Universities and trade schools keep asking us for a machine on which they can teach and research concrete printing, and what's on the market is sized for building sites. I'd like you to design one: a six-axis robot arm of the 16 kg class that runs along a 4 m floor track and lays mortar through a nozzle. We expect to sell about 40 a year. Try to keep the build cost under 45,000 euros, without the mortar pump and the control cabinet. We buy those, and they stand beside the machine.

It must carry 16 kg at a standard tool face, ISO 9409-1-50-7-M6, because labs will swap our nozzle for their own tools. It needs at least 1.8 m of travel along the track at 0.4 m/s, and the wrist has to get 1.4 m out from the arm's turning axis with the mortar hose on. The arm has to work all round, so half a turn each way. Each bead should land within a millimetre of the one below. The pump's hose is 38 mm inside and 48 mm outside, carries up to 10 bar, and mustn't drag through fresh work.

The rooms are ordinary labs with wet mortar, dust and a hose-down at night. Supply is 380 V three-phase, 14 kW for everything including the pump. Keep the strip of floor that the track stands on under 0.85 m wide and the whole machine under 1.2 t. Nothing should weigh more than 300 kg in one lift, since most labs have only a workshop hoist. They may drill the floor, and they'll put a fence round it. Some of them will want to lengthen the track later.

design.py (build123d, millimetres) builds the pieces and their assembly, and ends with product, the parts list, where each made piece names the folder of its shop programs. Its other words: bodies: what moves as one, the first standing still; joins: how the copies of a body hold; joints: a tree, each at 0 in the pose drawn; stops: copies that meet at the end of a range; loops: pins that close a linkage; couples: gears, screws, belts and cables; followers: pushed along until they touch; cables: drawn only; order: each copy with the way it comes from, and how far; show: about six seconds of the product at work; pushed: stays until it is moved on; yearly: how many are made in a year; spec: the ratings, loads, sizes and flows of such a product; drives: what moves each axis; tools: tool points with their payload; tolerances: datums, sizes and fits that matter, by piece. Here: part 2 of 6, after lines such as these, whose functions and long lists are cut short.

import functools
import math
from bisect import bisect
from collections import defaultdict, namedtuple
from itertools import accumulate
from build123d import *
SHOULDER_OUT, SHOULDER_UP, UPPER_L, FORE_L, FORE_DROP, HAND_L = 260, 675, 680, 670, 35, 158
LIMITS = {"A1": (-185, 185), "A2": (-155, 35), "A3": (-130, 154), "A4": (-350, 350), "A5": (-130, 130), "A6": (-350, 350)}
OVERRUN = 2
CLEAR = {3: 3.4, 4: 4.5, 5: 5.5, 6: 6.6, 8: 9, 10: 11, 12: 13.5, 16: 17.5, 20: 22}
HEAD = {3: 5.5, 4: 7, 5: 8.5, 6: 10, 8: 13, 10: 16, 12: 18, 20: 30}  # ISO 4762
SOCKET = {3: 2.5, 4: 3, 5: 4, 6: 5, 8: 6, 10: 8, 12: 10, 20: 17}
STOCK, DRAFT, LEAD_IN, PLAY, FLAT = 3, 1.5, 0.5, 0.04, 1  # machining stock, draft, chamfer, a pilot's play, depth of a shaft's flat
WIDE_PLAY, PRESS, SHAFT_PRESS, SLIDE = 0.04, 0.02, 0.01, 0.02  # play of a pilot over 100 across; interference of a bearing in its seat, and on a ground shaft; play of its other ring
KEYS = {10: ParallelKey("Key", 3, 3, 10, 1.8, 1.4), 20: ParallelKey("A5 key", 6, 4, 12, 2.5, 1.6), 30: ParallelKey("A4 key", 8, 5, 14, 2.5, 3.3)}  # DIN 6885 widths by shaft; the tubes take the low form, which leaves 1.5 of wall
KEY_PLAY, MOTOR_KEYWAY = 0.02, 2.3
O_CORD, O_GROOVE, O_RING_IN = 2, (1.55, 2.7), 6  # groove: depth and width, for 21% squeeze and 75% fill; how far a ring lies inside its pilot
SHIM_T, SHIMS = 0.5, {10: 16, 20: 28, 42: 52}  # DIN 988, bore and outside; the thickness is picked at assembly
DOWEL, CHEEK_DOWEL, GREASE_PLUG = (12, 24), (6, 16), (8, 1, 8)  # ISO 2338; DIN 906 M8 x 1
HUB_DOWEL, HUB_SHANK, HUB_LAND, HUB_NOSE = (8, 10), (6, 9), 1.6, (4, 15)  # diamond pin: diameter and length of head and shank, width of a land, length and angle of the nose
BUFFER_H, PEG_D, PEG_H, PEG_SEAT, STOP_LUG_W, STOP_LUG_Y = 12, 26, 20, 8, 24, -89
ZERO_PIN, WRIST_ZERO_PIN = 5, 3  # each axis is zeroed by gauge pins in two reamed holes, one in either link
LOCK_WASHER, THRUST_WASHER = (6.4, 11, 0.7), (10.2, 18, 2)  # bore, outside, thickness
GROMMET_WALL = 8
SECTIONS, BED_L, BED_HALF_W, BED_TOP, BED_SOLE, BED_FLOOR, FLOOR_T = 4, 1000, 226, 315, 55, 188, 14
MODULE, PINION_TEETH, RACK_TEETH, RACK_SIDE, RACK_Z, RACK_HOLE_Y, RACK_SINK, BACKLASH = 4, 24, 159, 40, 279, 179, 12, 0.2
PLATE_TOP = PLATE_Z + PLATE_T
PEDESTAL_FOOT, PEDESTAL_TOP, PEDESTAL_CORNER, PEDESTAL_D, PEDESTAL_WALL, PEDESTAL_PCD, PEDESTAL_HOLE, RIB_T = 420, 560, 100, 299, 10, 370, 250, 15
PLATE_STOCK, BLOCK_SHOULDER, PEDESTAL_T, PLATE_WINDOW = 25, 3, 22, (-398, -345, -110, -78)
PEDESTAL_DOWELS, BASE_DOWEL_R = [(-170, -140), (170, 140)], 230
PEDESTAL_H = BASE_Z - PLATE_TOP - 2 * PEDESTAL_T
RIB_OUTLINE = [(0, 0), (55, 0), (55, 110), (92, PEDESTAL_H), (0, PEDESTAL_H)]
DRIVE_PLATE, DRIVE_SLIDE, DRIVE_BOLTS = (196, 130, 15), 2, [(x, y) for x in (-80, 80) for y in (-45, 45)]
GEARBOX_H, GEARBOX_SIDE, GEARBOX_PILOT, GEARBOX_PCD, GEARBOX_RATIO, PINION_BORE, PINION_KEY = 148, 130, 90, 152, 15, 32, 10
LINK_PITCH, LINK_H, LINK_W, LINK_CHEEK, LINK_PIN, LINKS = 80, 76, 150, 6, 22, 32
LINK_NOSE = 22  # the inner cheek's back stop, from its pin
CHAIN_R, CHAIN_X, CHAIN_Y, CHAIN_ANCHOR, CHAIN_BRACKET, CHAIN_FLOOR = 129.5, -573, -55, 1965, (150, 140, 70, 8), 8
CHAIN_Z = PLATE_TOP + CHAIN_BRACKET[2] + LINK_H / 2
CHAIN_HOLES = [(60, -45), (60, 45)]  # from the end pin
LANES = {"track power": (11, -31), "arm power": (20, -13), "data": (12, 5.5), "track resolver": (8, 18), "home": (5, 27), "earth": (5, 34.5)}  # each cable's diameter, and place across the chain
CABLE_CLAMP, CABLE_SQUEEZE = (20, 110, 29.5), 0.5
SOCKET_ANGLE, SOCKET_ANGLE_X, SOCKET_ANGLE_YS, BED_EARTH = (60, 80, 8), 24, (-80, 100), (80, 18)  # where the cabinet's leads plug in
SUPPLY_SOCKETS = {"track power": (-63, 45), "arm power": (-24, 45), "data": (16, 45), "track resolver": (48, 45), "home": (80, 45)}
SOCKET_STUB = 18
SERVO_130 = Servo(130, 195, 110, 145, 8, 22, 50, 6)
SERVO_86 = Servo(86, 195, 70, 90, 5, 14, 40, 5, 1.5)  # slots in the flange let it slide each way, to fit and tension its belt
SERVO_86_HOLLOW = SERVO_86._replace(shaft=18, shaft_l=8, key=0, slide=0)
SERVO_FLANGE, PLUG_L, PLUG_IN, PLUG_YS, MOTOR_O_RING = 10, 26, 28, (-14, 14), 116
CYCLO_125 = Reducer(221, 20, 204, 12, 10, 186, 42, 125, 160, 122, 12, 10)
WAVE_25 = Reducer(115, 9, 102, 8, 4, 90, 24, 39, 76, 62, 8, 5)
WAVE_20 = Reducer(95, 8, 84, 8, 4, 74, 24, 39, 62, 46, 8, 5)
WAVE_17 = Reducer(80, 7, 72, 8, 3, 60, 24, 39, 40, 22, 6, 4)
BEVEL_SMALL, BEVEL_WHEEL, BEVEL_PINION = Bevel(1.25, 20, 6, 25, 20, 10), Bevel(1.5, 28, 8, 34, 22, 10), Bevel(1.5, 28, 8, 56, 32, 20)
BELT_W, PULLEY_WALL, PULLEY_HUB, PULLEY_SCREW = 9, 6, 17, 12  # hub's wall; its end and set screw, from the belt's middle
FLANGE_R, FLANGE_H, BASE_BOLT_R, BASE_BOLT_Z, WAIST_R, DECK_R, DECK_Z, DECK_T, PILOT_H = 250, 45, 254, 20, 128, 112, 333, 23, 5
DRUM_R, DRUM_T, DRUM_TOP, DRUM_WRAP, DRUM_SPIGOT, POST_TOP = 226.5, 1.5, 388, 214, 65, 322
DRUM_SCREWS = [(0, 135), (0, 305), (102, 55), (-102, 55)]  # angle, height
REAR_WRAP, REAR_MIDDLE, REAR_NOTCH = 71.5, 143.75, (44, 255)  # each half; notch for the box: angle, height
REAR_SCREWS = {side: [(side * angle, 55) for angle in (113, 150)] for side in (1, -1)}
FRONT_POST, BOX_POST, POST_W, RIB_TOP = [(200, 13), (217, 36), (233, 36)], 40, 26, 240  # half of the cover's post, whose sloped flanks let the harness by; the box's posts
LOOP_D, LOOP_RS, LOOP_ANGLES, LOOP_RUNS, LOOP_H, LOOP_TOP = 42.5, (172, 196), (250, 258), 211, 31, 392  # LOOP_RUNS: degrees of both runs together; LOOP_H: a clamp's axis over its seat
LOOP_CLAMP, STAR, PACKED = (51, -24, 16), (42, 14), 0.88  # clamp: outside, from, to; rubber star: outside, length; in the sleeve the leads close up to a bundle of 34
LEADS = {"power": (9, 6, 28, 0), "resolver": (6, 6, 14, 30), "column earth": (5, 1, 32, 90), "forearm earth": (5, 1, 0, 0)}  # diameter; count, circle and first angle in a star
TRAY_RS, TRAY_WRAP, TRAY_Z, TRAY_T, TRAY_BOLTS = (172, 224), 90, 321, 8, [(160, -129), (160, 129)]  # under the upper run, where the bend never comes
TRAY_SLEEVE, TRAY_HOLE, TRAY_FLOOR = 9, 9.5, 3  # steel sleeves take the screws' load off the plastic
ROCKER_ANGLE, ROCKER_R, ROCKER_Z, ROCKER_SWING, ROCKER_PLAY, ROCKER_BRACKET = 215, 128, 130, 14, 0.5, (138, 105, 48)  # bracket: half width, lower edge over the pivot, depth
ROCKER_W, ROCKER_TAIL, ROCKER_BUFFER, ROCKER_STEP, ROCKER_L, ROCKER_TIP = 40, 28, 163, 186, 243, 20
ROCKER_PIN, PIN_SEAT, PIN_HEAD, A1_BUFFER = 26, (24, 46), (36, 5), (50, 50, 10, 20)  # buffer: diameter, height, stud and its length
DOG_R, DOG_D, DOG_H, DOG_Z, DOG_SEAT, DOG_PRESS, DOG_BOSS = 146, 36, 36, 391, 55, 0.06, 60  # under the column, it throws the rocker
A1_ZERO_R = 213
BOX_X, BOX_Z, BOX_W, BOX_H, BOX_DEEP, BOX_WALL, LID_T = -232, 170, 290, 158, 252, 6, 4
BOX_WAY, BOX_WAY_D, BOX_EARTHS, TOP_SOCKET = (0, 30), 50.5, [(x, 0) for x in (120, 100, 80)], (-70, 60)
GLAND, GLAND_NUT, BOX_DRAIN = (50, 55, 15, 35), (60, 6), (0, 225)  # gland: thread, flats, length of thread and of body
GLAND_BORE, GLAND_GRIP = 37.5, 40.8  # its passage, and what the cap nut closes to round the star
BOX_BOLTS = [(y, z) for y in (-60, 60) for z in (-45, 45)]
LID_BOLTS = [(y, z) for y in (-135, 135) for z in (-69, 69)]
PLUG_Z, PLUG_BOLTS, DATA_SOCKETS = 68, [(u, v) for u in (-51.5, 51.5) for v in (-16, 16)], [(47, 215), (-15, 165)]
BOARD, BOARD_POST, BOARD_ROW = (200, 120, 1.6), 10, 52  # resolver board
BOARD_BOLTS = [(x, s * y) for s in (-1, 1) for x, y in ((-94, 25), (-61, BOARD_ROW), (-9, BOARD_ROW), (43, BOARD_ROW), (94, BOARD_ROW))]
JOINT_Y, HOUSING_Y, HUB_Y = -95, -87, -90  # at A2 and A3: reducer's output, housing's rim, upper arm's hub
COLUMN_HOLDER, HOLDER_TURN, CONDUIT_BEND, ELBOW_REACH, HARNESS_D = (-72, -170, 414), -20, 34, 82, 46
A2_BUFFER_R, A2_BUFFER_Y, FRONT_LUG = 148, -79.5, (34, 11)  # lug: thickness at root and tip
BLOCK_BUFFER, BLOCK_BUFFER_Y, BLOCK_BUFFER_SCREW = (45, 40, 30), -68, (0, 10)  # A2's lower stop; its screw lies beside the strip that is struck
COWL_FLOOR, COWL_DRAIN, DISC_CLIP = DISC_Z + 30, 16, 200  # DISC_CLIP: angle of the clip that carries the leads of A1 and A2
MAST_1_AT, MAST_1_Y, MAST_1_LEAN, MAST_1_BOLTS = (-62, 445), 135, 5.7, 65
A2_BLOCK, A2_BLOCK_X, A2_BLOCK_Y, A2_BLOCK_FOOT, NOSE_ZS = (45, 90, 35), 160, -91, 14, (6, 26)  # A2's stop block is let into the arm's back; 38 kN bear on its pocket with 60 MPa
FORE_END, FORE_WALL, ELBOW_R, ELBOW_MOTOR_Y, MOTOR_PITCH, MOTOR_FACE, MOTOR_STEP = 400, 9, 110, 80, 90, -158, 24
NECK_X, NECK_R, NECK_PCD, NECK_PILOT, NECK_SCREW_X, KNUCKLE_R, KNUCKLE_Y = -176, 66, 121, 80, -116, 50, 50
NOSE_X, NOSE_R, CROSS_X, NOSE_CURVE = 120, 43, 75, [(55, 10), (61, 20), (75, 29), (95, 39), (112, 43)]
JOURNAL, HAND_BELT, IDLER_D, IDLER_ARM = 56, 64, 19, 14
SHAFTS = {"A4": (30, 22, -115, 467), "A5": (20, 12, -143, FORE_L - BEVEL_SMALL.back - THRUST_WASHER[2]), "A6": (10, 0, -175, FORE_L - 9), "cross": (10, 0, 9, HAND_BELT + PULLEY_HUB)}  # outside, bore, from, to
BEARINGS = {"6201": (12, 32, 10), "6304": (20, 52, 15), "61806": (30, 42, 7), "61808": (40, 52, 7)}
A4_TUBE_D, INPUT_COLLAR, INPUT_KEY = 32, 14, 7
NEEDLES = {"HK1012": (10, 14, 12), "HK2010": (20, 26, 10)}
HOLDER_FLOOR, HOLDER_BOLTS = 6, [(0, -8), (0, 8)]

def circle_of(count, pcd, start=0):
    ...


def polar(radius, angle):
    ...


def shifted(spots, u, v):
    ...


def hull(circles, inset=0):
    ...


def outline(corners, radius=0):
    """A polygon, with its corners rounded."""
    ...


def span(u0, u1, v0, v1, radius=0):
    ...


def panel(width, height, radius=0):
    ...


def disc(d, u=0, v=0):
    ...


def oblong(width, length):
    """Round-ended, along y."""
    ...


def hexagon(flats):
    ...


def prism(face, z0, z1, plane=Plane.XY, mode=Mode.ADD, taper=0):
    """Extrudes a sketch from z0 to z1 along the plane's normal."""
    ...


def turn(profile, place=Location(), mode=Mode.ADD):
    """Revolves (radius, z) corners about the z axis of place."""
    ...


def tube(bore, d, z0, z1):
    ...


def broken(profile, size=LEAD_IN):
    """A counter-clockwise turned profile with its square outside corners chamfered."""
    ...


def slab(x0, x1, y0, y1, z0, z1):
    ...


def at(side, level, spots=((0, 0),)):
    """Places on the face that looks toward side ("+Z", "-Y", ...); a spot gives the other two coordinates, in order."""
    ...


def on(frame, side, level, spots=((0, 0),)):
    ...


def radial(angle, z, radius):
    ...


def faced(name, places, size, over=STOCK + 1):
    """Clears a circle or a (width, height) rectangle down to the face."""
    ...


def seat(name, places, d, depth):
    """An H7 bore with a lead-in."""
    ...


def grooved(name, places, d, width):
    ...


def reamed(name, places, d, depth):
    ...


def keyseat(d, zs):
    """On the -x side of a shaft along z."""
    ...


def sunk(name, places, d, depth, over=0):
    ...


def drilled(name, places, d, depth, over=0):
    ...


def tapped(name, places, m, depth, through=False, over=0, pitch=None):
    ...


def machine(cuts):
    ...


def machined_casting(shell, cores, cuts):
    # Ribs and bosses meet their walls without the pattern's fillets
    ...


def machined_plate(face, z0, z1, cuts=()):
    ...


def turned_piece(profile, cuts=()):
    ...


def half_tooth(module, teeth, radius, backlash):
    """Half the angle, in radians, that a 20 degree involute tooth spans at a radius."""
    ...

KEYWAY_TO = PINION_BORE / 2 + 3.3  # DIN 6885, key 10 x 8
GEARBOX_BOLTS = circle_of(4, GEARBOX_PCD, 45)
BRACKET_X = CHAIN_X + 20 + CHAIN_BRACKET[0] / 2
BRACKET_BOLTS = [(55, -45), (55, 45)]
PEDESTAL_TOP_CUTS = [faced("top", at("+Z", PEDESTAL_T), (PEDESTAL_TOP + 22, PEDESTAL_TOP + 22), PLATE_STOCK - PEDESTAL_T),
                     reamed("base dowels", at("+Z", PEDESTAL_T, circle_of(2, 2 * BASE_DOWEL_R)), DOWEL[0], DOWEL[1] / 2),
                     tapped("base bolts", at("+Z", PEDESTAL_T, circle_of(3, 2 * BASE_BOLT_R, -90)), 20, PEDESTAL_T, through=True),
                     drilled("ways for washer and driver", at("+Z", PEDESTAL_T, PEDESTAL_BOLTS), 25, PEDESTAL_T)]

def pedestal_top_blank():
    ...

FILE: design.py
def make_pedestal_top():
    return machined_plate(pedestal_top_blank(), 0, PLATE_STOCK, PEDESTAL_TOP_CUTS)


def make_pedestal_tube():
    return turned_piece(tube(PEDESTAL_D - 2 * PEDESTAL_WALL, PEDESTAL_D, 0, PEDESTAL_H))


def make_pedestal_rib():
    return machined_plate(outline(RIB_OUTLINE), 0, RIB_T)


def bracket_cuts():
    length, width, height, wall = CHAIN_BRACKET
    return [sunk("driver holes", at("+Z", height, BRACKET_BOLTS), 18, wall + 1),
            tapped("chain end", at("+Z", height, shifted(CHAIN_HOLES, CHAIN_X - BRACKET_X, 0)), 8, wall, through=True),
            drilled("carriage screws", at("-Z", 0, BRACKET_BOLTS), 9, wall)]


def make_chain_bracket():
    length, width, height, wall = CHAIN_BRACKET
    with BuildPart() as bracket:
        with BuildSketch(Plane.YZ):
            with Locations((0, height / 2)):
                RectangleRounded(width, height, wall + 3)
                RectangleRounded(width - 2 * wall, height - 2 * wall, 3, mode=Mode.SUBTRACT)
        extrude(amount=length / 2, both=True)
        machine(bracket_cuts())
    return bracket.part


def make_chain_link(end=None):
    """Inner cheeks round the pin at x = 0, outer cheeks round the next. An end link has a floor with screw holes in place of one pair.
    On the outer side of the bend each inner cheek has a square nose, which butts on the link before it when the chain is straight."""
    r, out, blunt = LINK_H / 2, LINK_W / 2, 16
    inner = out - 2 * LINK_CHEEK - 0.4
    pins = [(x, y0, y1, play) for x, y0, y1, play, missing in ((0, inner, inner + LINK_CHEEK, 0.3, "moving"), (LINK_PITCH, out - LINK_CHEEK, out, 0, "fixed")) if end != missing]
    x0, x1 = -45 if end == "moving" else blunt, LINK_PITCH + 10 if end == "fixed" else LINK_PITCH - blunt
    with BuildPart() as link:
        prism(span(x0, x1, -r, r), inner, out, Plane.XZ)
        for x, y0, y1, play in pins:
            prism(disc(LINK_H + 2.4, x), *((y1, out) if play else (inner, y0)), Plane.XZ, Mode.SUBTRACT)
            prism(disc(LINK_H, x), y0, y1, Plane.XZ)
            prism(span(*sorted((x, LINK_PITCH / 2)), -r, r), y0, y1, Plane.XZ)
            if play:
                prism(span(-LINK_NOSE, 0, -r, 0), y0, y1, Plane.XZ)
            else:
                prism(span(x - LINK_NOSE - 0.05, x, -r, r), inner, y0, Plane.XZ, Mode.SUBTRACT)
            prism(disc(LINK_PIN + play, x), y0, y1, Plane.XZ, Mode.SUBTRACT)
        mirror(about=Plane.XZ)
        for z in (-r, r - 6):  # crossbars
            prism(Pos(LINK_PITCH / 2, 0) * panel(28 - 16 * bool(end), 2 * inner), z, z + 6)
        if end:
            sole = -r if end == "moving" else BED_FLOOR + 2 * CHAIN_R - CHAIN_Z
            holes = CHAIN_HOLES if end == "fixed" else [(LINK_PITCH - x, y) for x, y in CHAIN_HOLES]
            prism(Pos(holes[0][0], 0) * panel(32, 2 * inner), sole, sole + CHAIN_FLOOR)
            machine([drilled("screws", at("+Z", sole + CHAIN_FLOOR, holes), 9, CHAIN_FLOOR)])
        else:
            with BuildSketch(Plane((LINK_PITCH / 2, 0, -r))):  # the outer crossbar's ribs, and the slots of its latches
                with GridLocations(1, 19, 1, 5):
                    Rectangle(23, 15)
                with GridLocations(13, 2 * inner - 10, 2, 2):
                    Rectangle(5, 5)
            extrude(amount=2, mode=Mode.SUBTRACT)
    return link.part


def make_chain_pin():
    return turned_piece(broken(tube(0, LINK_PIN, -2 * LINK_CHEEK - 0.4, 0.6)))


CABLE_CLAMP_STOCK = 13  # over the joint face, so that the grooves are drilled as whole holes
CABLE_CLAMP_CUTS = [
    *[drilled(f"groove for the {name} cable", at("+X", CABLE_CLAMP[0] / 2, [(y, CABLE_CLAMP[2])]), d - CABLE_SQUEEZE, CABLE_CLAMP[0]) for name, (d, y) in LANES.items()],
    faced("joint face", at("+Z", CABLE_CLAMP[2]), (CABLE_CLAMP[0] + 20, CABLE_CLAMP[1] + 20), CABLE_CLAMP_STOCK),
    drilled("screws", at("+Z", CABLE_CLAMP[2], [(0, y) for _, y in CHAIN_HOLES]), 9, CABLE_CLAMP[2])]


def make_cable_clamp_half():
    """Strain relief at a chain end: the halves meet at the screws, and squeeze each cable's jacket."""
    return machined_plate(panel(*CABLE_CLAMP[:2]), 0, CABLE_CLAMP[2], CABLE_CLAMP_CUTS)


SOCKET_ANGLE_CUTS = [
    drilled("bed screws", at("-Z", 0, shifted(CHAIN_HOLES, -SOCKET_ANGLE_X, 0)), 9, SOCKET_ANGLE[2]),
    tapped("sockets", at("-X", 0, [spot for name, spot in SUPPLY_SOCKETS.items() if name != "arm power"]), 20, SOCKET_ANGLE[2], through=True, pitch=1.5),
    tapped("arm power socket", at("-X", 0, [SUPPLY_SOCKETS["arm power"]]), 32, SOCKET_ANGLE[2], through=True, pitch=1.5),
    tapped("earth screw", at("-X", 0, [BED_EARTH]), 6, SOCKET_ANGLE[2], through=True)]


def make_socket_angle():
    foot, height, wall = SOCKET_ANGLE
    with BuildPart() as angle:
        prism(outline([(0, 0), (foot, 0), (foot, wall), (wall, wall), (wall, height), (0, height)]), -SOCKET_ANGLE_YS[1], -SOCKET_ANGLE_YS[0], Plane.XZ)
        machine(SOCKET_ANGLE_CUTS)
    return angle.part


def make_home_switch():
    with BuildPart() as switch:
        turn(tube(0, 12, -80, 12))
        prism(hexagon(17), 0, 4)
    return switch.part


# ================================================================ bought motors and reducers
def servo_bolts(s):
    return circle_of(4, s.pcd, 45)


def make_servo_stator(s, cap=()):
    """Case, winding, bearings and two plugs. Flange on z = 0, shaft toward +z."""
    flute = s.pcd / 2 * math.sqrt(0.5) - HEAD[s.screw] / 2 - 2.5
    with BuildPart() as stator:
        with BuildSketch():
            Rectangle(s.side, s.side)
            with GridLocations(2 * flute + 60, 2 * flute + 60, 2, 2):
                RectangleRounded(60, 60, HEAD[s.screw] / 2 + 2, mode=Mode.SUBTRACT)
        extrude(amount=-s.length)
        for z in (0.62, 0.84):  # seams of the brake and resolver housings
            prism(panel(s.side + 2, s.side + 2) - panel(s.side - 2, s.side - 2), -z * s.length, 1 - z * s.length, mode=Mode.SUBTRACT)
        prism(panel(s.side, s.side, 6), -SERVO_FLANGE, 0)
        turn(broken(tube(0, s.pilot - PLAY, -1, 3)))
        for d, height in cap:
            turn(broken(tube(0, d, -s.length - height, 3 - s.length), 2))
        for y in PLUG_YS:
            prism(disc(22, y, PLUG_IN - s.length), 0, s.side / 2 + PLUG_L, Plane.YZ)
        shaft, gap, room = s.shaft / 2 + 0.03, s.side / 4 + 0.5, 0.36 * s.side
        turn([(0, 3), (shaft, 3), (shaft, -18), (gap, -18), (gap, 8 - 0.6 * s.length), (shaft, 8 - 0.6 * s.length), (shaft, -0.64 * s.length), (room, -0.64 * s.length),
              (room, 5 - s.length), (0, 5 - s.length)], mode=Mode.SUBTRACT)
        for x, y in servo_bolts(s):
            prism(Pos(x, y) * (oblong(CLEAR[s.screw], CLEAR[s.screw] + 2 * s.slide) if s.slide else disc(CLEAR[s.screw])), -SERVO_FLANGE, 0, mode=Mode.SUBTRACT)
    return stator.part


def key_of(s):
    return span(-s.shaft / 2 - s.key / 2 + 0.5, 0, -s.key / 2, s.key / 2)


def flat_on(d, z0, z1):
    prism(span(d / 2 - FLAT, d, -d, d), z0, z1, mode=Mode.SUBTRACT)


def keyway_in(bore, z0, z1):
    """Toward -x: the key carries the torque, and the set screw across from it only keeps the hub in place."""
    width, depth = (SERVO_86.key, MOTOR_KEYWAY) if bore == SERVO_86.shaft else (KEYS[bore].width, KEYS[bore].in_hub)
    prism(span(-bore / 2 - depth, 0, -(width + KEY_PLAY) / 2, (width + KEY_PLAY) / 2), z0, z1, mode=Mode.SUBTRACT)


def make_servo_rotor(s):
    with BuildPart() as rotor:
        turn(broken(tube(0, s.shaft, 8 - s.length, s.shaft_l)))
        turn(tube(0, s.side / 2, 8.1 - 0.6 * s.length, -18.1))  # magnets
        if s.key:
            prism(key_of(s), 8, s.shaft_l - 3)
        if s is SERVO_86:
            flat_on(s.shaft, 8, s.shaft_l)
        if s is SERVO_86_HOLLOW:  # the keyed shaft floats in it, as the forearm grows with heat
            d, _, start, _ = SHAFTS["A6"]
            prism(disc(d + SLIDE), start - MOTOR_FACE - 1, s.shaft_l, mode=Mode.SUBTRACT)
            keyway_in(d, start - MOTOR_FACE - 1, s.shaft_l)
    return rotor.part


def make_servo_brake(s):
    return turned_piece(tube(s.shaft + 1, 0.72 * s.side, -0.82 * s.length, -0.64 * s.length))


def make_servo_resolver(s):
    return turned_piece(tube(s.shaft + 1, 52, -0.82 * s.length - 20, -0.82 * s.length))


GEARBOX_CUTS = [seat("motor pilot", at("+Z", GEARBOX_H), SERVO_130.pilot, 4), tapped("motor screws", at("+Z", GEARBOX_H, servo_bolts(SERVO_130)), 8, 18),
                tapped("drive plate screws", at("-Z", 0, GEARBOX_BOLTS), 8, 14, through=True)]
PINION_END = RACK_Z + 1 - PLATE_TOP - DRIVE_PLATE[2]
GEARBOX_SHAFT_CUTS = [tapped("end screw", at("-Z", PINION_END + 1), 10, 22)]


def make_gearbox_case():
    with BuildPart() as case:
        turn(broken(tube(0, GEARBOX_PILOT - PLAY, -65, 1)))
        prism(panel(GEARBOX_SIDE, GEARBOX_SIDE, 8), 0, 14)
        turn(tube(0, 116, 14, GEARBOX_H - 60))
        for side, z0, z1 in ((120, 60, 50), (96, 50, 25), (GEARBOX_SIDE, 25, 0)):  # the motor's adapter: foot, waist and flange
            prism(panel(side, side, 6), GEARBOX_H - z0, GEARBOX_H - z1)
        turn(tube(0, 40.06, -65, GEARBOX_H), mode=Mode.SUBTRACT)
        turn(tube(0, 90, 10, 95), mode=Mode.SUBTRACT)
        machine(GEARBOX_CUTS)
    return case.part


def make_gearbox_output():
    with BuildPart() as output:
        turn(tube(0, 88, 10.1, 94.9))  # planet carriers
        turn(tube(0, 40, PINION_END + RACK_SIDE, 11))
        turn(broken(tube(0, PINION_BORE - 0.02, PINION_END + 1, 0)))
        prism(span(0, KEYWAY_TO - 0.3, -PINION_KEY / 2, PINION_KEY / 2), PINION_END + 3, PINION_END + RACK_SIDE - 2)
        turn(tube(0, 17, GEARBOX_H - 100.1, 95), mode=Mode.SUBTRACT)
        machine(GEARBOX_SHAFT_CUTS)
    return output.part


def make_input_gear(s, hub_d, reach):
    """A reducer's input pinion, keyed on its motor's shaft; in the motor's frame."""
    with BuildPart() as gear:
        turn(broken([(0, 5), (hub_d / 2, 5), (hub_d / 2, s.shaft_l + 2), (8, s.shaft_l + 2), (8, reach), (0, reach)]))
        turn(tube(0, s.shaft, 0, s.shaft_l), mode=Mode.SUBTRACT)
        prism(key_of(s), 0, s.shaft_l, mode=Mode.SUBTRACT)
    return gear.part


def case_bolts(r):
    return circle_of(r.count, r.pcd, 180 / r.count)


def output_bolts(r):
    return circle_of(r.out_count, r.out_pcd, 180 / r.out_count)


def case_cuts(r):
    cuts = [drilled("case screws", at("-Z", -r.seat, case_bolts(r)), CLEAR[r.screw], r.flange_t)]
    if r is CYCLO_125:
        cuts += [seat("motor pilot", at("-Z", -r.length), SERVO_130.pilot, 4), tapped("motor screws", at("-Z", -r.length, servo_bolts(SERVO_130)), 8, 18)]
    return cuts


def output_dowel(r):
    return [(10 - r.out_pcd / 2, 0)]


def output_cuts(r):
    dowel = [reamed("dowel", at("+Z", 0, output_dowel(r)), HUB_DOWEL[0], HUB_DOWEL[1] + 2)] if r.body > 100 else []
    return [tapped("output screws", at("+Z", 0, output_bolts(r)), r.out_screw, 2 * r.out_screw), *dowel]


CYCLO_SEAL, CYCLO_BEARINGS, CYCLO_DISCS, CYCLO_ROOM, CYCLO_WIDTH = -14, (-26, -62), (-38, -49), -66, 10  # heights below the output face


def make_reducer_case(r):
    """Output face on z = 0, looking up; the flange seats downward."""
    with BuildPart() as case:
        turn(broken(tube(0, r.body, -r.length, -6 if r.body > 100 else -4)))
        turn(broken(tube(0, r.flange, -r.seat, r.flange_t - r.seat)))
        if r.body > 100:
            turn(tube(0, r.out + 12, CYCLO_ROOM, 0), mode=Mode.SUBTRACT)
            turn(tube(0, 37 if r is CYCLO_125 else 17, -r.length, 0), mode=Mode.SUBTRACT)  # the input's own seal closes this gap
        else:
            turn(tube(0, r.out + 0.06, 4 - r.length, 0), mode=Mode.SUBTRACT)
            turn(crossed_rollers(r, 0.05), mode=Mode.SUBTRACT)
            turn(tube(0, 42.06 if r is WAVE_25 else INPUT_COLLAR + 0.06, -r.length, 0), mode=Mode.SUBTRACT)
        depth, width = O_GROOVE
        if r is CYCLO_125:
            turn(tube(0, 120, 12 - r.length, CYCLO_ROOM), mode=Mode.SUBTRACT)  # room of the spur stage
            turn(tube(MOTOR_O_RING + O_CORD - width, MOTOR_O_RING + O_CORD + width, -r.length, depth - r.length), mode=Mode.SUBTRACT)
        if r in (WAVE_20, WAVE_17):
            turn(tube(r.body - 2 * depth, r.flange, -width / 2, width / 2), Pos(0, 0, -r.seat - O_RING_IN), Mode.SUBTRACT)
        machine(case_cuts(r))
    return case.part


def crossed_rollers(r, play=0):
    return [(0, -14 - play), (r.out / 2, -14 - play), (r.out / 2 + 4 + play, -10), (r.out / 2, -6 + play), (0, -6 + play)]


def make_cyclo_carrier(r):
    with BuildPart() as carrier:
        turn(broken(tube(0, r.out, CYCLO_BEARINGS[0] - 1, 0)))
        turn(tube(40, r.out, CYCLO_BEARINGS[1] - 2, CYCLO_BEARINGS[1] + CYCLO_WIDTH + 1))
        for x, y in circle_of(6, 0.62 * r.out):  # three posts and three crankshafts
            prism(disc(0.16 * r.out, x, y), CYCLO_BEARINGS[1], CYCLO_BEARINGS[0])
        machine(output_cuts(r))
    return carrier.part


def make_cyclo_disc(r):
    with BuildPart() as wheel:
        with BuildSketch():
            with Locations((1.5, 0)):
                Circle(r.out / 2 + 4)
                with PolarLocations(r.out / 2 + 5, 39):
                    Circle(r.out / 40, mode=Mode.SUBTRACT)
            Circle(20, mode=Mode.SUBTRACT)
            with PolarLocations(0.31 * r.out, 6):
                Circle(0.08 * r.out, mode=Mode.SUBTRACT)
        extrude(amount=CYCLO_WIDTH)
    return wheel.part


def make_cyclo_bearing(r):
    return turned_piece(tube(r.out + 0.06, r.out + 12, 0, CYCLO_WIDTH))


def make_lip_seal(bore, d, width, oversize=0):
    r, out = bore / 2, (d + oversize) / 2
    return turned_piece([(r, 0), (r + 1.5, 0), (r + 2, width - 2), (out - 1.5, width - 2), (out - 1.5, 0), (out, 0), (out, width), (r + 0.5, width), (r, 2)])


def make_wave_output(r):
    """Inner ring of the crossed roller bearing, with the flexspline's cup."""
    with BuildPart() as output:
        turn(broken(tube(0, r.out, 5 - r.length, 0)))
        turn(crossed_rollers(r))
        turn(tube(0, r.out - 2.4, -r.length, -15), mode=Mode.SUBTRACT)
        if r is WAVE_25:
            turn(tube(0, 32, -r.length, 0), mode=Mode.SUBTRACT)
        machine(output_cuts(r))
    return output.part


def set_screw_cut(bore, hub, z):
    return tapped("set screw", at("+X", hub / 2, [(0, z)]), 4, (hub - bore) / 2 + FLAT, through=True)


WAVE_HUB_SCREW = -45
WAVE_HUB_CUTS = [set_screw_cut(30, 42, WAVE_HUB_SCREW)]


INPUT_SHOULDERS = {WAVE_20: BEVEL_WHEEL.back - KNUCKLE_Y - WAVE_20.seat, WAVE_17: CROSS_X + BEVEL_SMALL.back - NOSE_X - WAVE_17.seat}


def make_wave_generator(r):
    """With a hollow hub in size 25; the smaller sizes have a keyed input shaft with a shoulder, in the unit's own bearings and lip seal."""
    with BuildPart() as generator:
        turn(tube(0, r.out - 2.6, 4.1 - r.length, 15 - r.length))
        if r is WAVE_25:
            turn(tube(0, 42, WAVE_HUB_SCREW - 6, -15.1))
            turn(tube(0, 30, WAVE_HUB_SCREW - 6, 0), mode=Mode.SUBTRACT)
            keyway_in(30, WAVE_HUB_SCREW - 6, 0)
            machine(WAVE_HUB_CUTS)
        else:
            turn(broken(tube(0, 10, -r.length - 19, -15.1)))
            turn(tube(0, INPUT_COLLAR, INPUT_SHOULDERS[r], -15.1))
            machine([keyseat(10, [INPUT_SHOULDERS[r] - INPUT_KEY])])
            flat_on(10, -r.length - 19, INPUT_SHOULDERS[r] - 1)
    return generator.part


def bevel_cuts(b):
    return [set_screw_cut(b.bore, b.hub, b.back - 5)]


def make_bevel(b):
    """Mitre gear, apex at the origin, hub toward +z, with room for a shim behind it. The teeth stand a quarter pitch off, so that two mesh."""
    # Zerol teeth, drawn without their slight curve
    r, root2 = b.module * b.teeth / 2, math.sqrt(2)
    toe = 1 - b.face / (r * root2)
    heights = [h * b.module for h in (-1.5, -0.6, 0, 0.5, 1)]
    side = [(h, (r * root2 + h) * half_tooth(b.module, b.teeth * root2, r * root2 + h, 0.08)) for h in heights]
    heel = [Vector(r + h / root2, w, r - h / root2) for h, w in side + [(h, -w) for h, w in side[::-1]]]
    tooth = Solid.make_loft([Wire.make_polygon(heel), Wire.make_polygon([p * toe for p in heel])], ruled=True)
    foot = (r - 1.25 * b.module / root2, r + 1.25 * b.module / root2)
    with BuildPart() as gear:
        turn([(b.bore / 2, foot[1] * (toe - 0.02)), (foot[0] * (toe - 0.02), foot[1] * (toe - 0.02)), (foot[0] * 1.02, foot[1] * 1.02), (foot[0] * 1.02, foot[1] + 2),
              (b.hub / 2, foot[1] + 2), (b.hub / 2, b.back - SHIM_T), (b.bore / 2, b.back - SHIM_T)])
        with PolarLocations(0, b.teeth, 90 / b.teeth):
            add(tooth)
        if b is BEVEL_PINION:  # room for the small pinion's hub
            turn(tube(0, 24, 0, BEVEL_SMALL.back + 2), mode=Mode.SUBTRACT)
        keyway_in(b.bore, 0, b.back)
        machine(bevel_cuts(b))
    return gear.part


def pulley_r(p):
    return p.pitch * (p.teeth / (2 * math.pi) - 0.12)


def pulley_cuts(p):
    return [set_screw_cut(p.bore, p.bore + 2 * PULLEY_WALL, PULLEY_SCREW)]


def make_pulley(p):
    r, w = pulley_r(p), BELT_W / 2 + 0.5
    with BuildPart() as pulley:
        with BuildSketch():
            Circle(r)
            with PolarLocations(r, p.teeth):
                Circle(0.33 * p.pitch, mode=Mode.SUBTRACT)
        extrude(amount=w, both=True)
        for z in (-w - 1, w) * p.flanged:
            turn(tube(0, 2 * r + 5, z, z + 1))
        turn(tube(0, p.bore + 2 * PULLEY_WALL, w, PULLEY_HUB))
        turn(tube(0, p.bore, -PULLEY_HUB, PULLEY_HUB), mode=Mode.SUBTRACT)
        keyway_in(p.bore, -PULLEY_HUB, PULLEY_HUB)
        machine(pulley_cuts(p))
    return pulley.part


def make_belt(p, centres):
    """Round two like pulleys, at the origin and at y = centres."""
    r, wheels = pulley_r(p), [(0, 0, pulley_r(p)), (0, centres, pulley_r(p))]
    teeth = [(x, y + centres * (y > 0.1)) for x, y in circle_of(p.teeth, 2 * r)] + [(s * r, p.pitch * (k + 1)) for s in (-1, 1) for k in range(centres // p.pitch)]
    with BuildPart() as belt:
        with BuildSketch():
            add(hull(wheels, -0.36 * p.pitch))
            add(hull(wheels), mode=Mode.SUBTRACT)
            with Locations(teeth):
                Circle(0.3 * p.pitch)
        extrude(amount=BELT_W / 2, both=True)
    return belt.part


def make_tensioner_arm():
    """Swings about its screw, and carries the roller's pin at the origin."""
    with BuildPart() as arm:
        prism(hull([(0, 0, 6), (IDLER_ARM, 0, 6)]) - disc(5.3, IDLER_ARM), 0, 4)
        turn([(0, 4), (5.8, 4), (5.8, 9.9), (5, 9.9), (5, 20.1), (5.8, 20.1), (5.8, 21), (0, 21)])
    return arm.part


def make_tensioner_roller():
    return turned_piece(broken(tube(10.06, IDLER_D, 10, 20), 0.3))


def make_bearing_ring(size, inner):
    bore, d, width = BEARINGS[size]
    mid, ball = (bore + d) / 4 + (-0.02 if inner else 0.02), (d - bore) / 12
    race = [(mid, 0.5), (mid, width / 2 - ball), (mid + ball, width / 2), (mid, width / 2 + ball), (mid, width - 0.5)]
    land, edge = (mid - ball, bore / 2) if inner else (mid + ball, d / 2)
    return turned_piece([(edge, 0), (land, 0), *race, (land, width), (edge, width)])


def make_needle_bearing(size):
    bore, d, width = NEEDLES[size]
    return turned_piece(tube(bore + PLAY, d, 0, width))


# ================================================================ standard parts
def make_screw(m, length):
    with BuildPart() as screw:
        turn([(0, -length), (m / 2 - 0.4, -length), (m / 2, 0.4 - length), (m / 2, 0), (HEAD[m] / 2, 0), (HEAD[m] / 2, 0.9 * m), (HEAD[m] / 2 - 0.1 * m, m), (0, m)])
        prism(hexagon(SOCKET[m]), 0.45 * m, m, mode=Mode.SUBTRACT)
    return screw.part


def make_round_head_screw(d, length, head, height):
    with BuildPart() as screw:
        turn([(0, -length), (d / 2, -length), (d / 2, 0), (head / 2, 0), (head / 2, 0.2 * height), (0.4 * head, 0.7 * height), (0.25 * head, height), (0, height)])
        prism(hexagon(0.6 * d), 0.3 * height, height, mode=Mode.SUBTRACT)
    return screw.part


def make_set_screw(m, length):
    with BuildPart() as screw:
        turn(broken(tube(0, m, -length, 0), 0.4))
        prism(hexagon(m / 2), -m / 2, 0, mode=Mode.SUBTRACT)
    return screw.part


def make_key(k):
    return machined_plate(oblong(k.width, k.length), -k.in_shaft, k.height - k.in_shaft)


def make_o_ring(bore):
    with BuildPart() as ring:
        Torus((bore + O_CORD) / 2, O_CORD / 2)
    return ring.part


def make_nut(m, flats, height):
    with BuildPart() as nut:
        prism(hexagon(flats), 0, height)
        turn(broken(tube(m, flats * 7 / 6, 0, height), min(flats / 16, height / 6)), mode=Mode.INTERSECT)
    return nut.part


def make_lock_washer():
    bore, d, thickness = LOCK_WASHER
    with BuildPart() as washer:
        with BuildSketch():
            Circle(d / 2)
            Circle(bore / 2, mode=Mode.SUBTRACT)
            with PolarLocations(d / 2, 12):
                Rectangle(2.4, 0.6, mode=Mode.SUBTRACT)
        extrude(amount=thickness)
    return washer.part


def make_washer(bore, d, thickness):
    return turned_piece(tube(bore, d, 0, thickness))


def make_grommet(hole, bore):
    r, rim, lip = hole / 2, hole / 2 + 3.5, 2.2
    return turned_piece([(bore / 2, -lip), (rim, -lip), (rim, 0), (r, 0), (r, GROMMET_WALL), (rim, GROMMET_WALL), (rim, GROMMET_WALL + lip), (bore / 2, GROMMET_WALL + lip)])


def make_bore_clip_ring(clip):
    outer = clip.groove / 2  # it presses on the groove's floor
    reach, across = outer - clip.lug + clip.hole, clip.gap / 2 + clip.hole  # a plier hole from the middle of the ring, and of the gap
    turn = math.asin(across / reach)
    with BuildPart() as ring:
        with BuildSketch() as flat:
            Circle(outer + clip.width)
            with Locations((0, -0.2 * clip.width)):
                Circle(outer - 0.8 * clip.width, mode=Mode.SUBTRACT)  # off centre: the ring thins towards its lugs
            with Locations(Location((0, 0, 0), (0, 0, math.degrees(turn)))):
                with Locations((-clip.gap / 4, -outer)):
                    Rectangle(2 * clip.hole + clip.gap / 2, 2 * clip.lug)
            mirror(about=Plane.YZ)
            Circle(outer, mode=Mode.INTERSECT)
            Rectangle(clip.gap, 2 * outer, align=(Align.CENTER, Align.MAX), mode=Mode.SUBTRACT)
            fillet(flat.vertices(), 0.2 * clip.width)
            with Locations(*[(side * across, -reach * math.cos(turn)) for side in (-1, 1)]):
                Circle(clip.hole / 2, mode=Mode.SUBTRACT)  # for the pliers
        extrude(amount=clip.thick)
    return ring.part

def make_shaft_clip_ring(clip):
    inner = clip.groove / 2  # it sits on the groove's floor
    across = clip.gap / 2 + clip.hole  # from the middle to a plier hole
    with BuildPart() as ring:
        with BuildSketch() as flat:
            with Locations((0, 0.2 * clip.width)):
                Circle(inner + 0.8 * clip.width)  # off centre: the ring thins towards its lugs
            with Locations((-across, -0.6 * inner), (across, -0.6 * inner)):
                Rectangle(2 * clip.hole, inner + clip.lug, align=(Align.CENTER, Align.MAX))
            Circle(inner + clip.lug, mode=Mode.INTERSECT)
            Circle(inner, mode=Mode.SUBTRACT)
            Rectangle(clip.gap, inner + 2 * clip.lug, align=(Align.CENTER, Align.MAX), mode=Mode.SUBTRACT)
            fillet(flat.vertices(), 0.15 * clip.width)
            down = math.sqrt((inner + clip.lug - clip.hole) ** 2 - across**2)
            with Locations((-across, -down), (across, -down)):
                Circle(clip.hole / 2, mode=Mode.SUBTRACT)  # for the pliers
        extrude(amount=clip.thick)
    return ring.part


LUG_HOLE = 6.4  # hole in the ring
LUG_B = 12  # ring's outer diameter
LUG_T = 1  # ring thickness
LUG_F = 13  # from the stud's axis to the sleeve
LUG_H = 13.5  # sleeve length
LUG_BARREL = 5.6  # barrel's outer diameter; its bore is BARREL - 2 T
LUG_BARRELL = 6.2  # barrel length
LUG_SLEEVE = 6.7  # sleeve diameter before crimping


def make_lug_terminal():
    with BuildPart() as terminal:
        with BuildSketch():
            Circle(LUG_B / 2)
            with Locations((LUG_F / 2 - 0.1, 0)):
                Rectangle(LUG_F - 0.2, 0.85 * LUG_BARREL)  # the neck, which runs into the barrel
            Circle(LUG_HOLE / 2, mode=Mode.SUBTRACT)
        extrude(amount=LUG_T)
        with BuildSketch(Plane.YZ.offset(LUG_F - 0.8)):
            with Locations((0, LUG_BARREL / 2)):
                Circle(LUG_BARREL / 2)
                Circle(LUG_BARREL / 2 - LUG_T, mode=Mode.SUBTRACT)
        extrude(amount=LUG_BARRELL)
    return terminal.part


def make_lug_sleeve():
    with BuildPart() as sleeve:
        with BuildSketch(Plane.YZ.offset(LUG_F)):
            with Locations((0, LUG_BARREL / 2)):
                Circle(LUG_SLEEVE / 2)
                Circle(LUG_BARREL / 2 + 0.03, mode=Mode.SUBTRACT)
        extrude(amount=LUG_H)
        fillet(sleeve.edges().filter_by(GeomType.CIRCLE).group_by(Axis.X)[-1].sort_by(SortBy.RADIUS)[-1], 0.2)
    return sleeve.part


LEAD_CLIP_D = 25  # diameter of the cable, pipe or hose that it holds
LEAD_CLIP_W = 12  # width of the steel band
LEAD_CLIP_T = 0.8  # thickness of the band
LEAD_CLIP_LINER = 1.5  # thickness of the rubber under the band
LEAD_CLIP_BEND = 1.5  # inner radius of the upper leg's bend
LEAD_CLIP_HOLE = 5.3  # screw hole
LEAD_CLIP_HX = 17.0  # from the bundle's axis to the screw
LEAD_CLIP_END = 23.0  # from the bundle's axis to the legs' end
LEAD_CLIP_RUN = 9.05  # straight rubber on the lower leg
LEAD_CLIP_ARC = 303  # how far the rubber goes round the loop
LEAD_CLIP_WIDE = 14.4  # width over the rubber


def make_lead_clip_band():
    r, b = LEAD_CLIP_D / 2 + LEAD_CLIP_LINER + LEAD_CLIP_T / 2, LEAD_CLIP_BEND + LEAD_CLIP_T / 2  # to the middle of the band: the loop, the upper leg's bend
    zl, zu = r + LEAD_CLIP_T / 2, 1.5 * LEAD_CLIP_T + 0.2
    fall = math.asin((zl - zu - b) / (r + b))
    xb = (r + b) * math.cos(fall)
    deg = math.degrees(fall)
    with BuildPart() as band:
        with BuildLine(Plane.XZ) as path:
            Line((LEAD_CLIP_END, LEAD_CLIP_T / 2), (0, LEAD_CLIP_T / 2))
            CenterArc((0, zl), r, -90, -270 - deg)
            CenterArc((xb, zu + b), b, 180 - deg, 90 + deg)
            Line((xb, zu), (LEAD_CLIP_END, zu))
        with BuildSketch(Plane(origin=(LEAD_CLIP_END, 0, LEAD_CLIP_T / 2), x_dir=(0, 1, 0), z_dir=(-1, 0, 0))):
            Rectangle(LEAD_CLIP_W, LEAD_CLIP_T)
        sweep(path=path.line)
        with Locations((LEAD_CLIP_HX, 0)):
            Cylinder(LEAD_CLIP_HOLE / 2, 10, mode=Mode.SUBTRACT)
        fillet(band.edges().filter_by(Axis.Z).group_by(Axis.X)[-1], 0.4 * LEAD_CLIP_W)  # the legs' rounded ends
    return band.part


def make_lead_clip_liner():
    r = LEAD_CLIP_D / 2 + LEAD_CLIP_LINER  # the band's inside
    zl = r + LEAD_CLIP_T
    with BuildPart() as liner:
        with BuildSketch(Plane.YZ) as channel:  # a channel that grips the band's edges
            with Locations((0, (LEAD_CLIP_T + LEAD_CLIP_LINER - 0.8) / 2)):
                Rectangle(LEAD_CLIP_WIDE, LEAD_CLIP_T + LEAD_CLIP_LINER + 0.8)
            with Locations((0, LEAD_CLIP_T / 2)):
                Rectangle(LEAD_CLIP_W + 0.1, LEAD_CLIP_T + 0.1, mode=Mode.SUBTRACT)
            with Locations((0, -0.5)):
                Rectangle(LEAD_CLIP_W - 4, 1.2, mode=Mode.SUBTRACT)
        extrude(amount=LEAD_CLIP_RUN)
        revolve(channel.sketch, axis=Axis((0, 0, zl), (0, 1, 0)), revolution_arc=LEAD_CLIP_ARC)
        split(bisect_by=Plane.XY)  # the screw presses the lips flat on the face below
    return liner.part


def make_dowel(d, length):
    return turned_piece(broken(tube(0, d, 0, length)))


def make_hub_dowel():
    """Diamond pin, its shoulder on z = 0. Only two lands, toward +y and -y, bear in the reducer's carrier: the pin clocks it, and the pilot alone centres it."""
    r, height, (nose, angle), (shank, length) = (HUB_DOWEL[0] - SLIDE) / 2, HUB_DOWEL[1], HUB_NOSE, HUB_SHANK
    land, neck = (HUB_LAND / 2, math.sqrt(r ** 2 - (HUB_LAND / 2) ** 2)), (shank + PRESS) / 2
    flank = [(neck + 0.2, 1), land, (0, r + 0.5)]
    half = [(x, -y) for x, y in flank[1::-1]] + flank
    with BuildPart() as pin:
        turn([(0, 0), (r, 0), (r, height - nose), (r - nose * math.tan(math.radians(angle)), height), (0, height)])
        prism(outline(half + [(-x, -y) for x, y in half]), 0, height, mode=Mode.INTERSECT)
        turn([(0, -length), (neck - LEAD_IN, -length), (neck, LEAD_IN - length), (neck, 0), (0, 0)])
    return pin.part


# ================================================================ base, drum cover and connector box
BASE_BOLTS = circle_of(3, 2 * BASE_BOLT_R)
BASE_CUTS = [
    faced("sole", at("-Z", 0), 620),
    faced("gate", at("-Z", FLANGE_H, [(BASE_BOLT_R + 45, 0)]), (22, 80), FLANGE_H + STOCK),  # a flat where the runner was
    faced("deck", at("+Z", DECK_Z + PILOT_H), 2 * DECK_R + 10),
    seat("carrier pilot", at("+Z", DECK_Z + PILOT_H), CYCLO_125.out + WIDE_PLAY, PILOT_H),
    drilled("carrier screws", at("+Z", DECK_Z, output_bolts(CYCLO_125)), 11, DECK_T),
    reamed("carrier dowel", at("+Z", DECK_Z, output_dowel(CYCLO_125)), *HUB_SHANK),
    reamed("A1 zero", at("+Z", POST_TOP, [(A1_ZERO_R, 0)]), ZERO_PIN, 8),
    drilled("pedestal bolts", at("-Z", 0, BASE_BOLTS), 24, BASE_BOLT_Z + 2),
    grooved("washer seats, faced through the holes", at("-Z", BASE_BOLT_Z, BASE_BOLTS), 38, 3)]
LOOP_SEAT = Pos(*polar(LOOP_RS[0], LOOP_ANGLES[0]), FLANGE_H + 1) * Rot(0, 0, LOOP_ANGLES[0] + 90)
ROCKER_SEAT, COVER_SPOTS = radial(ROCKER_ANGLE, ROCKER_Z, ROCKER_R), DRUM_SCREWS + REAR_SCREWS[1] + REAR_SCREWS[-1]
TRAY_SEAT, BUFFER_REACH = Pos(0, 0, TRAY_Z) * Rot(0, 0, ROCKER_ANGLE), ROCKER_W / 2 + A1_BUFFER[1]
A1_BUFFERS = [on(ROCKER_SEAT * Rot(0, 0, -s * ROCKER_SWING), side, s * BUFFER_REACH, [(ROCKER_BUFFER, ROCKER_W / 2)])[0] for side, s in (("-X", 1), ("+X", -1))]
BASE_JIG_CUTS = [tapped("harness clamp", on(LOOP_SEAT, "+Z", 0, HOLDER_BOLTS), 6, 12), tapped("harness tray", on(TRAY_SEAT, "+Z", 0, TRAY_BOLTS), 6, 14),
                 reamed("rocker pin", [ROCKER_SEAT], *PIN_SEAT), drilled("drain", at("-X", -DRUM_R - 1, [(0, FLANGE_H + 5.5)]), 8, 28),
                 tapped("buffers, from behind the cheeks", [place * Rot(180, 0, 0) * Pos(0, 0, 34) for place in A1_BUFFERS], A1_BUFFER[2], 34, through=True),
                 tapped("cover screws", [radial(a, z, DRUM_R) for a, z in COVER_SPOTS], 6, 13), tapped("box screws", at("-X", BOX_X, shifted(BOX_BOLTS, 0, BOX_Z)), 8, 18),
                 reamed("pedestal dowels", at("-Z", 0, circle_of(2, 2 * BASE_DOWEL_R, 90)), DOWEL[0], DOWEL[1] / 2 + 1)]


def rocker_bracket():
    """A beam across the waist, with a cheek for each of the rocker's buffers."""
    (half, low, depth), high, swing = ROCKER_BRACKET, TRAY_Z - ROCKER_Z, math.radians(ROCKER_SWING)
    face = [(BUFFER_REACH / math.cos(swing) + v * math.tan(swing), v) for v in (high, low)]
    with BuildPart() as bracket:
        prism(span(-half, half, low, high), -depth, -2, Plane(ROCKER_SEAT))
        for s in (-1, 1):
            prism(outline([(s * u, v) for u, v in (*face, (half, low), (half, high))]), -2, depth - 2, Plane(ROCKER_SEAT))
    return bracket.part


def rocker_boss(mode):
    prism(disc(ROCKER_W + 16), -PIN_SEAT[1], 0, Plane(ROCKER_SEAT), mode)


@functools.cache
def base_shell():
    lobes = [circle for x, y in BASE_BOLTS for circle in ((x, y, 38), (0, 0, FLANGE_R))]
    top = DECK_Z + PILOT_H + STOCK
    with BuildPart() as shell:
        loft([Pos(0, 0, z) * hull(lobes, inset) for z, inset in ((-STOCK, 0), (FLANGE_H - 4, 2), (FLANGE_H, 6))], ruled=True)
        turn([(0, 30), (DRUM_R + 0.3, 30), (DRUM_R - 0.5, DRUM_SPIGOT), (DRUM_R - 20, DRUM_SPIGOT), (DRUM_R - 24, FLANGE_H + 1), (WAIST_R + 12, FLANGE_H + 1), (WAIST_R, FLANGE_H + 14), (DECK_R, top), (0, top)])
        prism(outline(FRONT_POST + [(x, -y) for x, y in FRONT_POST[::-1]]), 40, POST_TOP, taper=1)
        for y, _ in BOX_BOLTS[::2]:
            prism(span(BOX_X - 5, BOX_X + BOX_POST, y - POST_W / 2, y + POST_W / 2), 40, RIB_TOP, taper=1)
        add(rocker_bracket())
        rocker_boss(Mode.ADD)
        for angle in (0, 120, 240):  # bolt pockets, flaring to the rim
            pocket = outline([(BASE_BOLT_R - 23, -24), (BASE_BOLT_R + 60, -70), (BASE_BOLT_R + 60, 70), (BASE_BOLT_R - 23, 24)], 16)
            prism(Rot(0, 0, angle) * pocket, BASE_BOLT_Z + 2, FLANGE_H + 0.5, mode=Mode.SUBTRACT, taper=-3)
    return shell.part


@functools.cache
def base_cores():
    roof = DECK_Z - DECK_T
    with BuildPart() as core:
        turn([(0, -40), (204, -40), (208, -STOCK), (204, 26), (WAIST_R + 2, 30), (WAIST_R - 13, 44), (DECK_R - 12, roof - 12), (DECK_R - 24, roof), (30, roof), (28, DECK_Z + 40), (0, DECK_Z + 40)])
        rocker_boss(Mode.SUBTRACT)
    with BuildPart() as front:  # the posts' outer faces are cast against cores, without draft
        prism(span(DRUM_R - 10, DRUM_R + 20, -45, 45) - disc(2 * DRUM_R - 1.2), FLANGE_H, 330)
    with BuildPart() as back:
        slab(BOX_X - 20, BOX_X, -85, 85, FLANGE_H, 250)
    return [core.part, front.part, back.part]


def make_base():
    return machined_casting(base_shell(), base_cores(), BASE_CUTS + BASE_JIG_CUTS)


ROCKER_CUTS = [faced("tip", at("+Z", ROCKER_TIP, [(0, ROCKER_STEP + 35)]), (ROCKER_W + 22, 70), ROCKER_W - ROCKER_TIP), drilled("pivot", at("+Z", ROCKER_W), ROCKER_PIN + 0.2, ROCKER_W)]
PIN_R, PIN_GRIP = (PIN_SEAT[0] + DOG_PRESS) / 2, ROCKER_W + ROCKER_PLAY
ROCKER_PIN_PROFILE = broken([(0, -PIN_GRIP - PIN_HEAD[1]), (PIN_HEAD[0] / 2, -PIN_GRIP - PIN_HEAD[1]), (PIN_HEAD[0] / 2, -PIN_GRIP), (ROCKER_PIN / 2, -PIN_GRIP), (ROCKER_PIN / 2, 0),
                             (PIN_R, 0), (PIN_R, PIN_SEAT[1] - 2), (0, PIN_SEAT[1] - 2)], 0.4)


def make_stop_rocker():
    """The column's dog throws it from one buffer to the other, so that A1 stops after more than half a turn each way."""
    return machined_plate(span(-ROCKER_W / 2, ROCKER_W / 2, -ROCKER_TAIL, ROCKER_L), 0, ROCKER_W, ROCKER_CUTS)


def make_rocker_pin():
    return turned_piece(ROCKER_PIN_PROFILE)


def make_harness_tray():
    """The sleeve slides onto it over rounded ends, between its lip and the drum's cover."""
    inner, outer = TRAY_RS
    with BuildPart() as tray:
        revolve(Rot(0, 0, -TRAY_WRAP / 2) * (Plane.XZ * span(inner, outer, 0, TRAY_T)), Axis.Z, TRAY_WRAP)
        fillet(tray.edges().filter_by(GeomType.LINE).group_by(Axis.Z)[-1], TRAY_T - 1)
        revolve(Rot(0, 0, 10 - TRAY_WRAP / 2) * (Plane.XZ * span(inner, inner + 4, TRAY_T, 2 * TRAY_T)), Axis.Z, TRAY_WRAP - 20)
        machine([sunk("screw heads", at("+Z", TRAY_T, TRAY_BOLTS), 13, TRAY_T - TRAY_FLOOR), drilled("sleeves", at("+Z", TRAY_T, TRAY_BOLTS), TRAY_HOLE, TRAY_T)])
    return tray.part


def make_harness_clamp():
    """Along x, drawn with its cap latched. It squeezes the sleeve's end, and behind that the star round the leads."""
    # Its bore has ribs that lie in the sleeve's corrugations
    d, x0, x1 = LOOP_CLAMP
    with BuildPart() as clamp:
        turn(broken(tube(STAR[0], d, x0, x1), 1), Pos(0, 0, LOOP_H) * Rot(0, 90, 0))
        prism(panel(18, 32, 3), 0, LOOP_H / 2)
        prism(disc(STAR[0], 0, LOOP_H), x0, x1, Plane.YZ, Mode.SUBTRACT)
        machine([sunk("heads and driver", at("+Z", HOLDER_FLOOR, HOLDER_BOLTS), 11, 0, 2 * LOOP_H), drilled("screws", at("+Z", HOLDER_FLOOR, HOLDER_BOLTS), CLEAR[6], HOLDER_FLOOR)])
    return clamp.part


def make_cable_star():
    """Rubber insert, drawn as squeezed, with a hole for each lead."""
    return turned_piece(tube(0, STAR[0], 0, STAR[1]), [drilled(name, at("-Z", 0, [(u, v) for u, v in circle_of(*ring)]), d, STAR[1]) for name, (d, *ring) in LEADS.items()])


def drum_sheet(middle, wrap, screws):
    revolve(Rot(0, 0, middle - wrap / 2) * (Plane.XZ * span(DRUM_R, DRUM_R + DRUM_T, FLANGE_H + 1, DRUM_TOP)), Axis.Z, wrap)
    machine([drilled("screws", [radial(a, z, DRUM_R + 3) for a, z in screws], 7, 6)])


def make_drum_cover():
    """Springs off forward, with the arm in place."""
    with BuildPart() as cover:
        drum_sheet(0, DRUM_WRAP, DRUM_SCREWS)
    return cover.part


def rear_cover(side):
    """One of two halves, which slide round the drum and off, with the wired connector box in place."""
    angle, height = REAR_NOTCH
    with BuildPart() as cover:
        drum_sheet(side * REAR_MIDDLE, REAR_WRAP, REAR_SCREWS[side])
        revolve(Rot(0, 0, 180 - angle / 2) * (Plane.XZ * span(DRUM_R - 5, DRUM_R + 5, 0, height)), Axis.Z, angle, mode=Mode.SUBTRACT)
    return cover.part


def make_rear_cover_left():
    return rear_cover(1)


def make_rear_cover_right():
    return rear_cover(-1)


BOX_SIDE = Pos(BOX_W / 2, 0, -STOCK) * Rot(0, 1, 0) * Pos(0, 0, STOCK)
BOX_TOP = Pos(0, BOX_H / 2, -STOCK) * Rot(-1, 0, 0) * Pos(0, 0, STOCK)
BOX_SOCKETS = [BOX_TOP * at("+Y", 0, [TOP_SOCKET])[0]] + [BOX_SIDE * p for p in at("+X", 0, DATA_SOCKETS)]
BOX_DRAIN_SEAT = Rot(0, 0, 180) * BOX_TOP * at("+Y", 0, [BOX_DRAIN])[0]
BOX_CUTS = [
    faced("back", at("-Z", 0), (BOX_W + 90, BOX_H + 30)),
    drilled("base screws", at("-Z", 0, BOX_BOLTS), 9, 9),
    sunk("harness way", at("-Z", 0, [BOX_WAY]), BOX_WAY_D, 9),
    tapped("earth screws", at("-Z", 0, BOX_EARTHS), 6, 8, through=True),
    faced("rim", at("+Z", BOX_DEEP), (BOX_W + 100, BOX_H + 40)),
    tapped("lid screws", at("+Z", BOX_DEEP, LID_BOLTS), 6, 14)]
BOX_JIG_CUTS = [
    drilled("plug wires", [BOX_SIDE * p for p in at("+X", 0, [(y, PLUG_Z) for y in (-28, 0, 28)])], 25, 9),
    tapped("plug screws", [BOX_SIDE * p for p in at("+X", 0, shifted(PLUG_BOLTS, 0, PLUG_Z))], 4, 8, through=True),
    tapped("data sockets", BOX_SOCKETS, 20, 8, through=True, pitch=1.5),
    tapped("drain, at the low end of the floor", [BOX_DRAIN_SEAT], 12, 8, through=True, pitch=1.5)]


@functools.cache
def box_shell():
    with BuildPart() as shell:
        prism(panel(BOX_W, BOX_H, 8), -STOCK, BOX_DEEP + STOCK, taper=-1)
    return shell.part


@functools.cache
def box_cores():
    sections = []
    for z, grow in ((8, 0), (BOX_DEEP + STOCK, 4.3)):
        w, h, x, y = BOX_W / 2 - BOX_WALL - 1 + grow, BOX_H / 2 - BOX_WALL + grow, LID_BOLTS[-1][0] - 13 + grow, LID_BOLTS[-1][1] - 13 + grow
        sections.append(Pos(0, 0, z) * outline([(w, -y), (w, y), (x, y), (x, h), (-x, h), (-x, y), (-w, y), (-w, -y), (-x, -y), (-x, -h), (x, -h), (x, -y)], 5))
    with BuildPart() as core:
        loft(sections)
        extrude(sections[-1], amount=30)
        prism(panel(BOX_W - 2 * BOX_WALL - 2.2, BOX_H - 2 * BOX_WALL - 0.2, 5), 8, BOX_DEEP - 26, taper=-1)  # the corner bosses end under the lid screws
    return [core.part]


def make_connector_box():
    return machined_casting(box_shell(), box_cores(), BOX_CUTS + BOX_JIG_CUTS)


LID_OUTLINE = panel(BOX_W + 9, BOX_H + 9, 12)
LID_CUTS = [drilled("lid screws", at("+Z", LID_T, LID_BOLTS), 6.6, LID_T), tapped("board posts", at("+Z", LID_T, BOARD_BOLTS), 3, LID_T, through=True)]
POST_CUTS = [tapped("board screw", at("+Z", BOARD_POST), 3, 6)]


def make_box_lid():
    return machined_plate(LID_OUTLINE, 0, LID_T, LID_CUTS)


def make_resolver_board():
    return machined_plate(panel(*BOARD[:2]), 0, BOARD[2], [drilled("posts", at("+Z", BOARD[2], BOARD_BOLTS), 3.2, BOARD[2])])


def make_board_post():
    with BuildPart() as post:
        prism(hexagon(5.5), 0, BOARD_POST)
        turn(tube(0, 3, -LID_T, 0))
        machine(POST_CUTS)
    return post.part


def make_motor_plug():
    """Rectangular connector, size 16B: bulkhead housing, and hood with a side gland toward -x."""
    with BuildPart() as plug:
        prism(panel(93, 44, 5), 0, 92)
        fillet(plug.edges().group_by(Axis.Z)[-1], 4)
        prism(panel(114, 44, 4), 0, 5)
        prism(panel(70, 52, 3), 18, 34)  # locking lever
        prism(disc(34, 0, 64), -72, -40, Plane.YZ)
        for z0, z1 in ((0, 10), (40, 86)):  # behind the pin and socket inserts
            prism(panel(84, 36, 3), z0, z1, mode=Mode.SUBTRACT)
        prism(disc(LANES["arm power"][0], 0, 64), -72, -40, Plane.YZ, Mode.SUBTRACT)
        machine([drilled("screws", at("+Z", 5, PLUG_BOLTS), 4.5, 5)])
    return plug.part


def make_box_gland():
    """Body and cap nut in one, its flange gasket on z = 0."""
    m, flats, stub, length = GLAND
    with BuildPart() as gland:
        turn(broken(tube(0, m, -stub, length), 1))
        prism(hexagon(flats), 0, 6)
        prism(hexagon(flats), 14, length - 5)
        turn(tube(0, GLAND_BORE, -stub, length), mode=Mode.SUBTRACT)
        turn(tube(0, GLAND_GRIP, length - STAR[1], length), mode=Mode.SUBTRACT)
    return gland.part


def make_box_drain():
    with BuildPart() as drain:
        turn(broken(tube(0, 12, -BOX_WALL, 1)))
        prism(hexagon(17), 0, 7)
        turn(tube(0, 7, -BOX_WALL, 5), mode=Mode.SUBTRACT)
        prism(disc(2, 0, 3.5), -10, 10, Plane.XZ, Mode.SUBTRACT)
    return drain.part


def make_socket(m):
    r = m / 2
    with BuildPart() as socket:
        turn(broken([(0, -SOCKET_STUB), (r, -SOCKET_STUB), (r, 0), (r + 2, 0), (r + 2, 26), (r - 2, 26), (r - 2, 34), (0, 34)]))
        prism(panel(m + 6, m + 6, 4), 0, 6)
    return socket.part


def make_backshell(m, lead):
    """Screws on a socket's stub and seals on the panel; its gland grips the cabinet's lead."""
    r = m / 2
    with BuildPart() as shell:
        turn(broken([(0, 0), (r + 3, 0), (r + 3, 36), (r, 40), (r, 58), (0, 58)]))
        prism(hexagon(m + 3), 44, 54)
        turn([(0, 0), (r, 0), (r, 14), (r - 1, 14), (r - 1, 34), (lead / 2, 38), (lead / 2, 58), (0, 58)], mode=Mode.SUBTRACT)
    return shell.part


# ================================================================ rotating column
SHOULDER = (SHOULDER_OUT, SHOULDER_UP)
HOLDER_SEAT = Pos(*COLUMN_HOLDER) * Rot(0, 0, HOLDER_TURN)
HARNESS_HOLE = shifted([polar(-ELBOW_REACH, HOLDER_TURN)], *COLUMN_HOLDER[:2])[0]
MAST_1_SPOTS = shifted([(0, 0), polar(MAST_1_BOLTS, 90 + MAST_1_LEAN)], *MAST_1_AT)


def stop_lug(centre, angle, side, near, r0, r1, root=STOP_LUG_W, tip=STOP_LUG_W):
    """Outline of a buffer's lug from radius r0 to r1, its face near beside the ray at that angle; side: 1 if it lies counter-clockwise of the ray."""
    return Pos(*centre) * Rot(0, 0, angle) * outline([(r, side * (near + thick)) for r, thick in ((r0, 0), (r1, 0), (r1, tip), (r0, root))], 3)


def buffer_seat(centre, angle, side, near, r, y):
    return Pos(centre[0], y, centre[1]) * Rot(0, -angle, 0) * Pos(r, 0, side * near) * Rot(90 + 90 * side, 0, 0)


# A2's peak torque presses the block buffer with 23 MPa. A crash at full speed spends either buffer, which is then renewed; stop block and lugs bear it.
A2_STOPS = [(SHOULDER, OVERRUN - LIMITS["A2"][0], 1, NOSE_ZS[1] + BUFFER_H), (SHOULDER, -OVERRUN - LIMITS["A2"][1], -1, BLOCK_BUFFER[2] - NOSE_ZS[0])]
A2_BUFFERS = [buffer_seat(*A2_STOPS[0], A2_BUFFER_R, A2_BUFFER_Y), buffer_seat(*A2_STOPS[1], A2_BLOCK_X, BLOCK_BUFFER_Y)]


def reducer_seat(r, centre, guide):
    floor = JOINT_Y + r.seat
    return [faced("rim", at("-Y", HOUSING_Y, [centre]), r.flange + 52),
            sunk("room for the reducer's flange", at("-Y", HOUSING_Y, [centre]), r.flange + 3, floor - HOUSING_Y),
            seat("reducer pilot", at("-Y", floor, [centre]), r.body + WIDE_PLAY, guide),
            tapped("reducer screws", at("-Y", floor, shifted(case_bolts(r), *centre)), r.screw, 2 * r.screw + 3)]


DOG_PLACE = at("-Z", DOG_Z, [polar(DOG_R, ROCKER_ANGLE - 180)])
LOOP_END = Pos(*polar(LOOP_RS[1], LOOP_ANGLES[1]), LOOP_TOP) * Rot(0, 0, LOOP_ANGLES[1] + 90) * Rot(180, 0, 0)
DISC_CLIP_SEAT = Rot(0, 0, DISC_CLIP) * Pos(LOOP_RS[1], 0, LOOP_TOP) * Rot(180, 0, 0)
UNDER_PADS = [LOOP_END, DISC_CLIP_SEAT * Pos(5, 0)]
DOG_PROFILE = broken(tube(0, DOG_D + DOG_PRESS, -DOG_SEAT, DOG_H), 1)
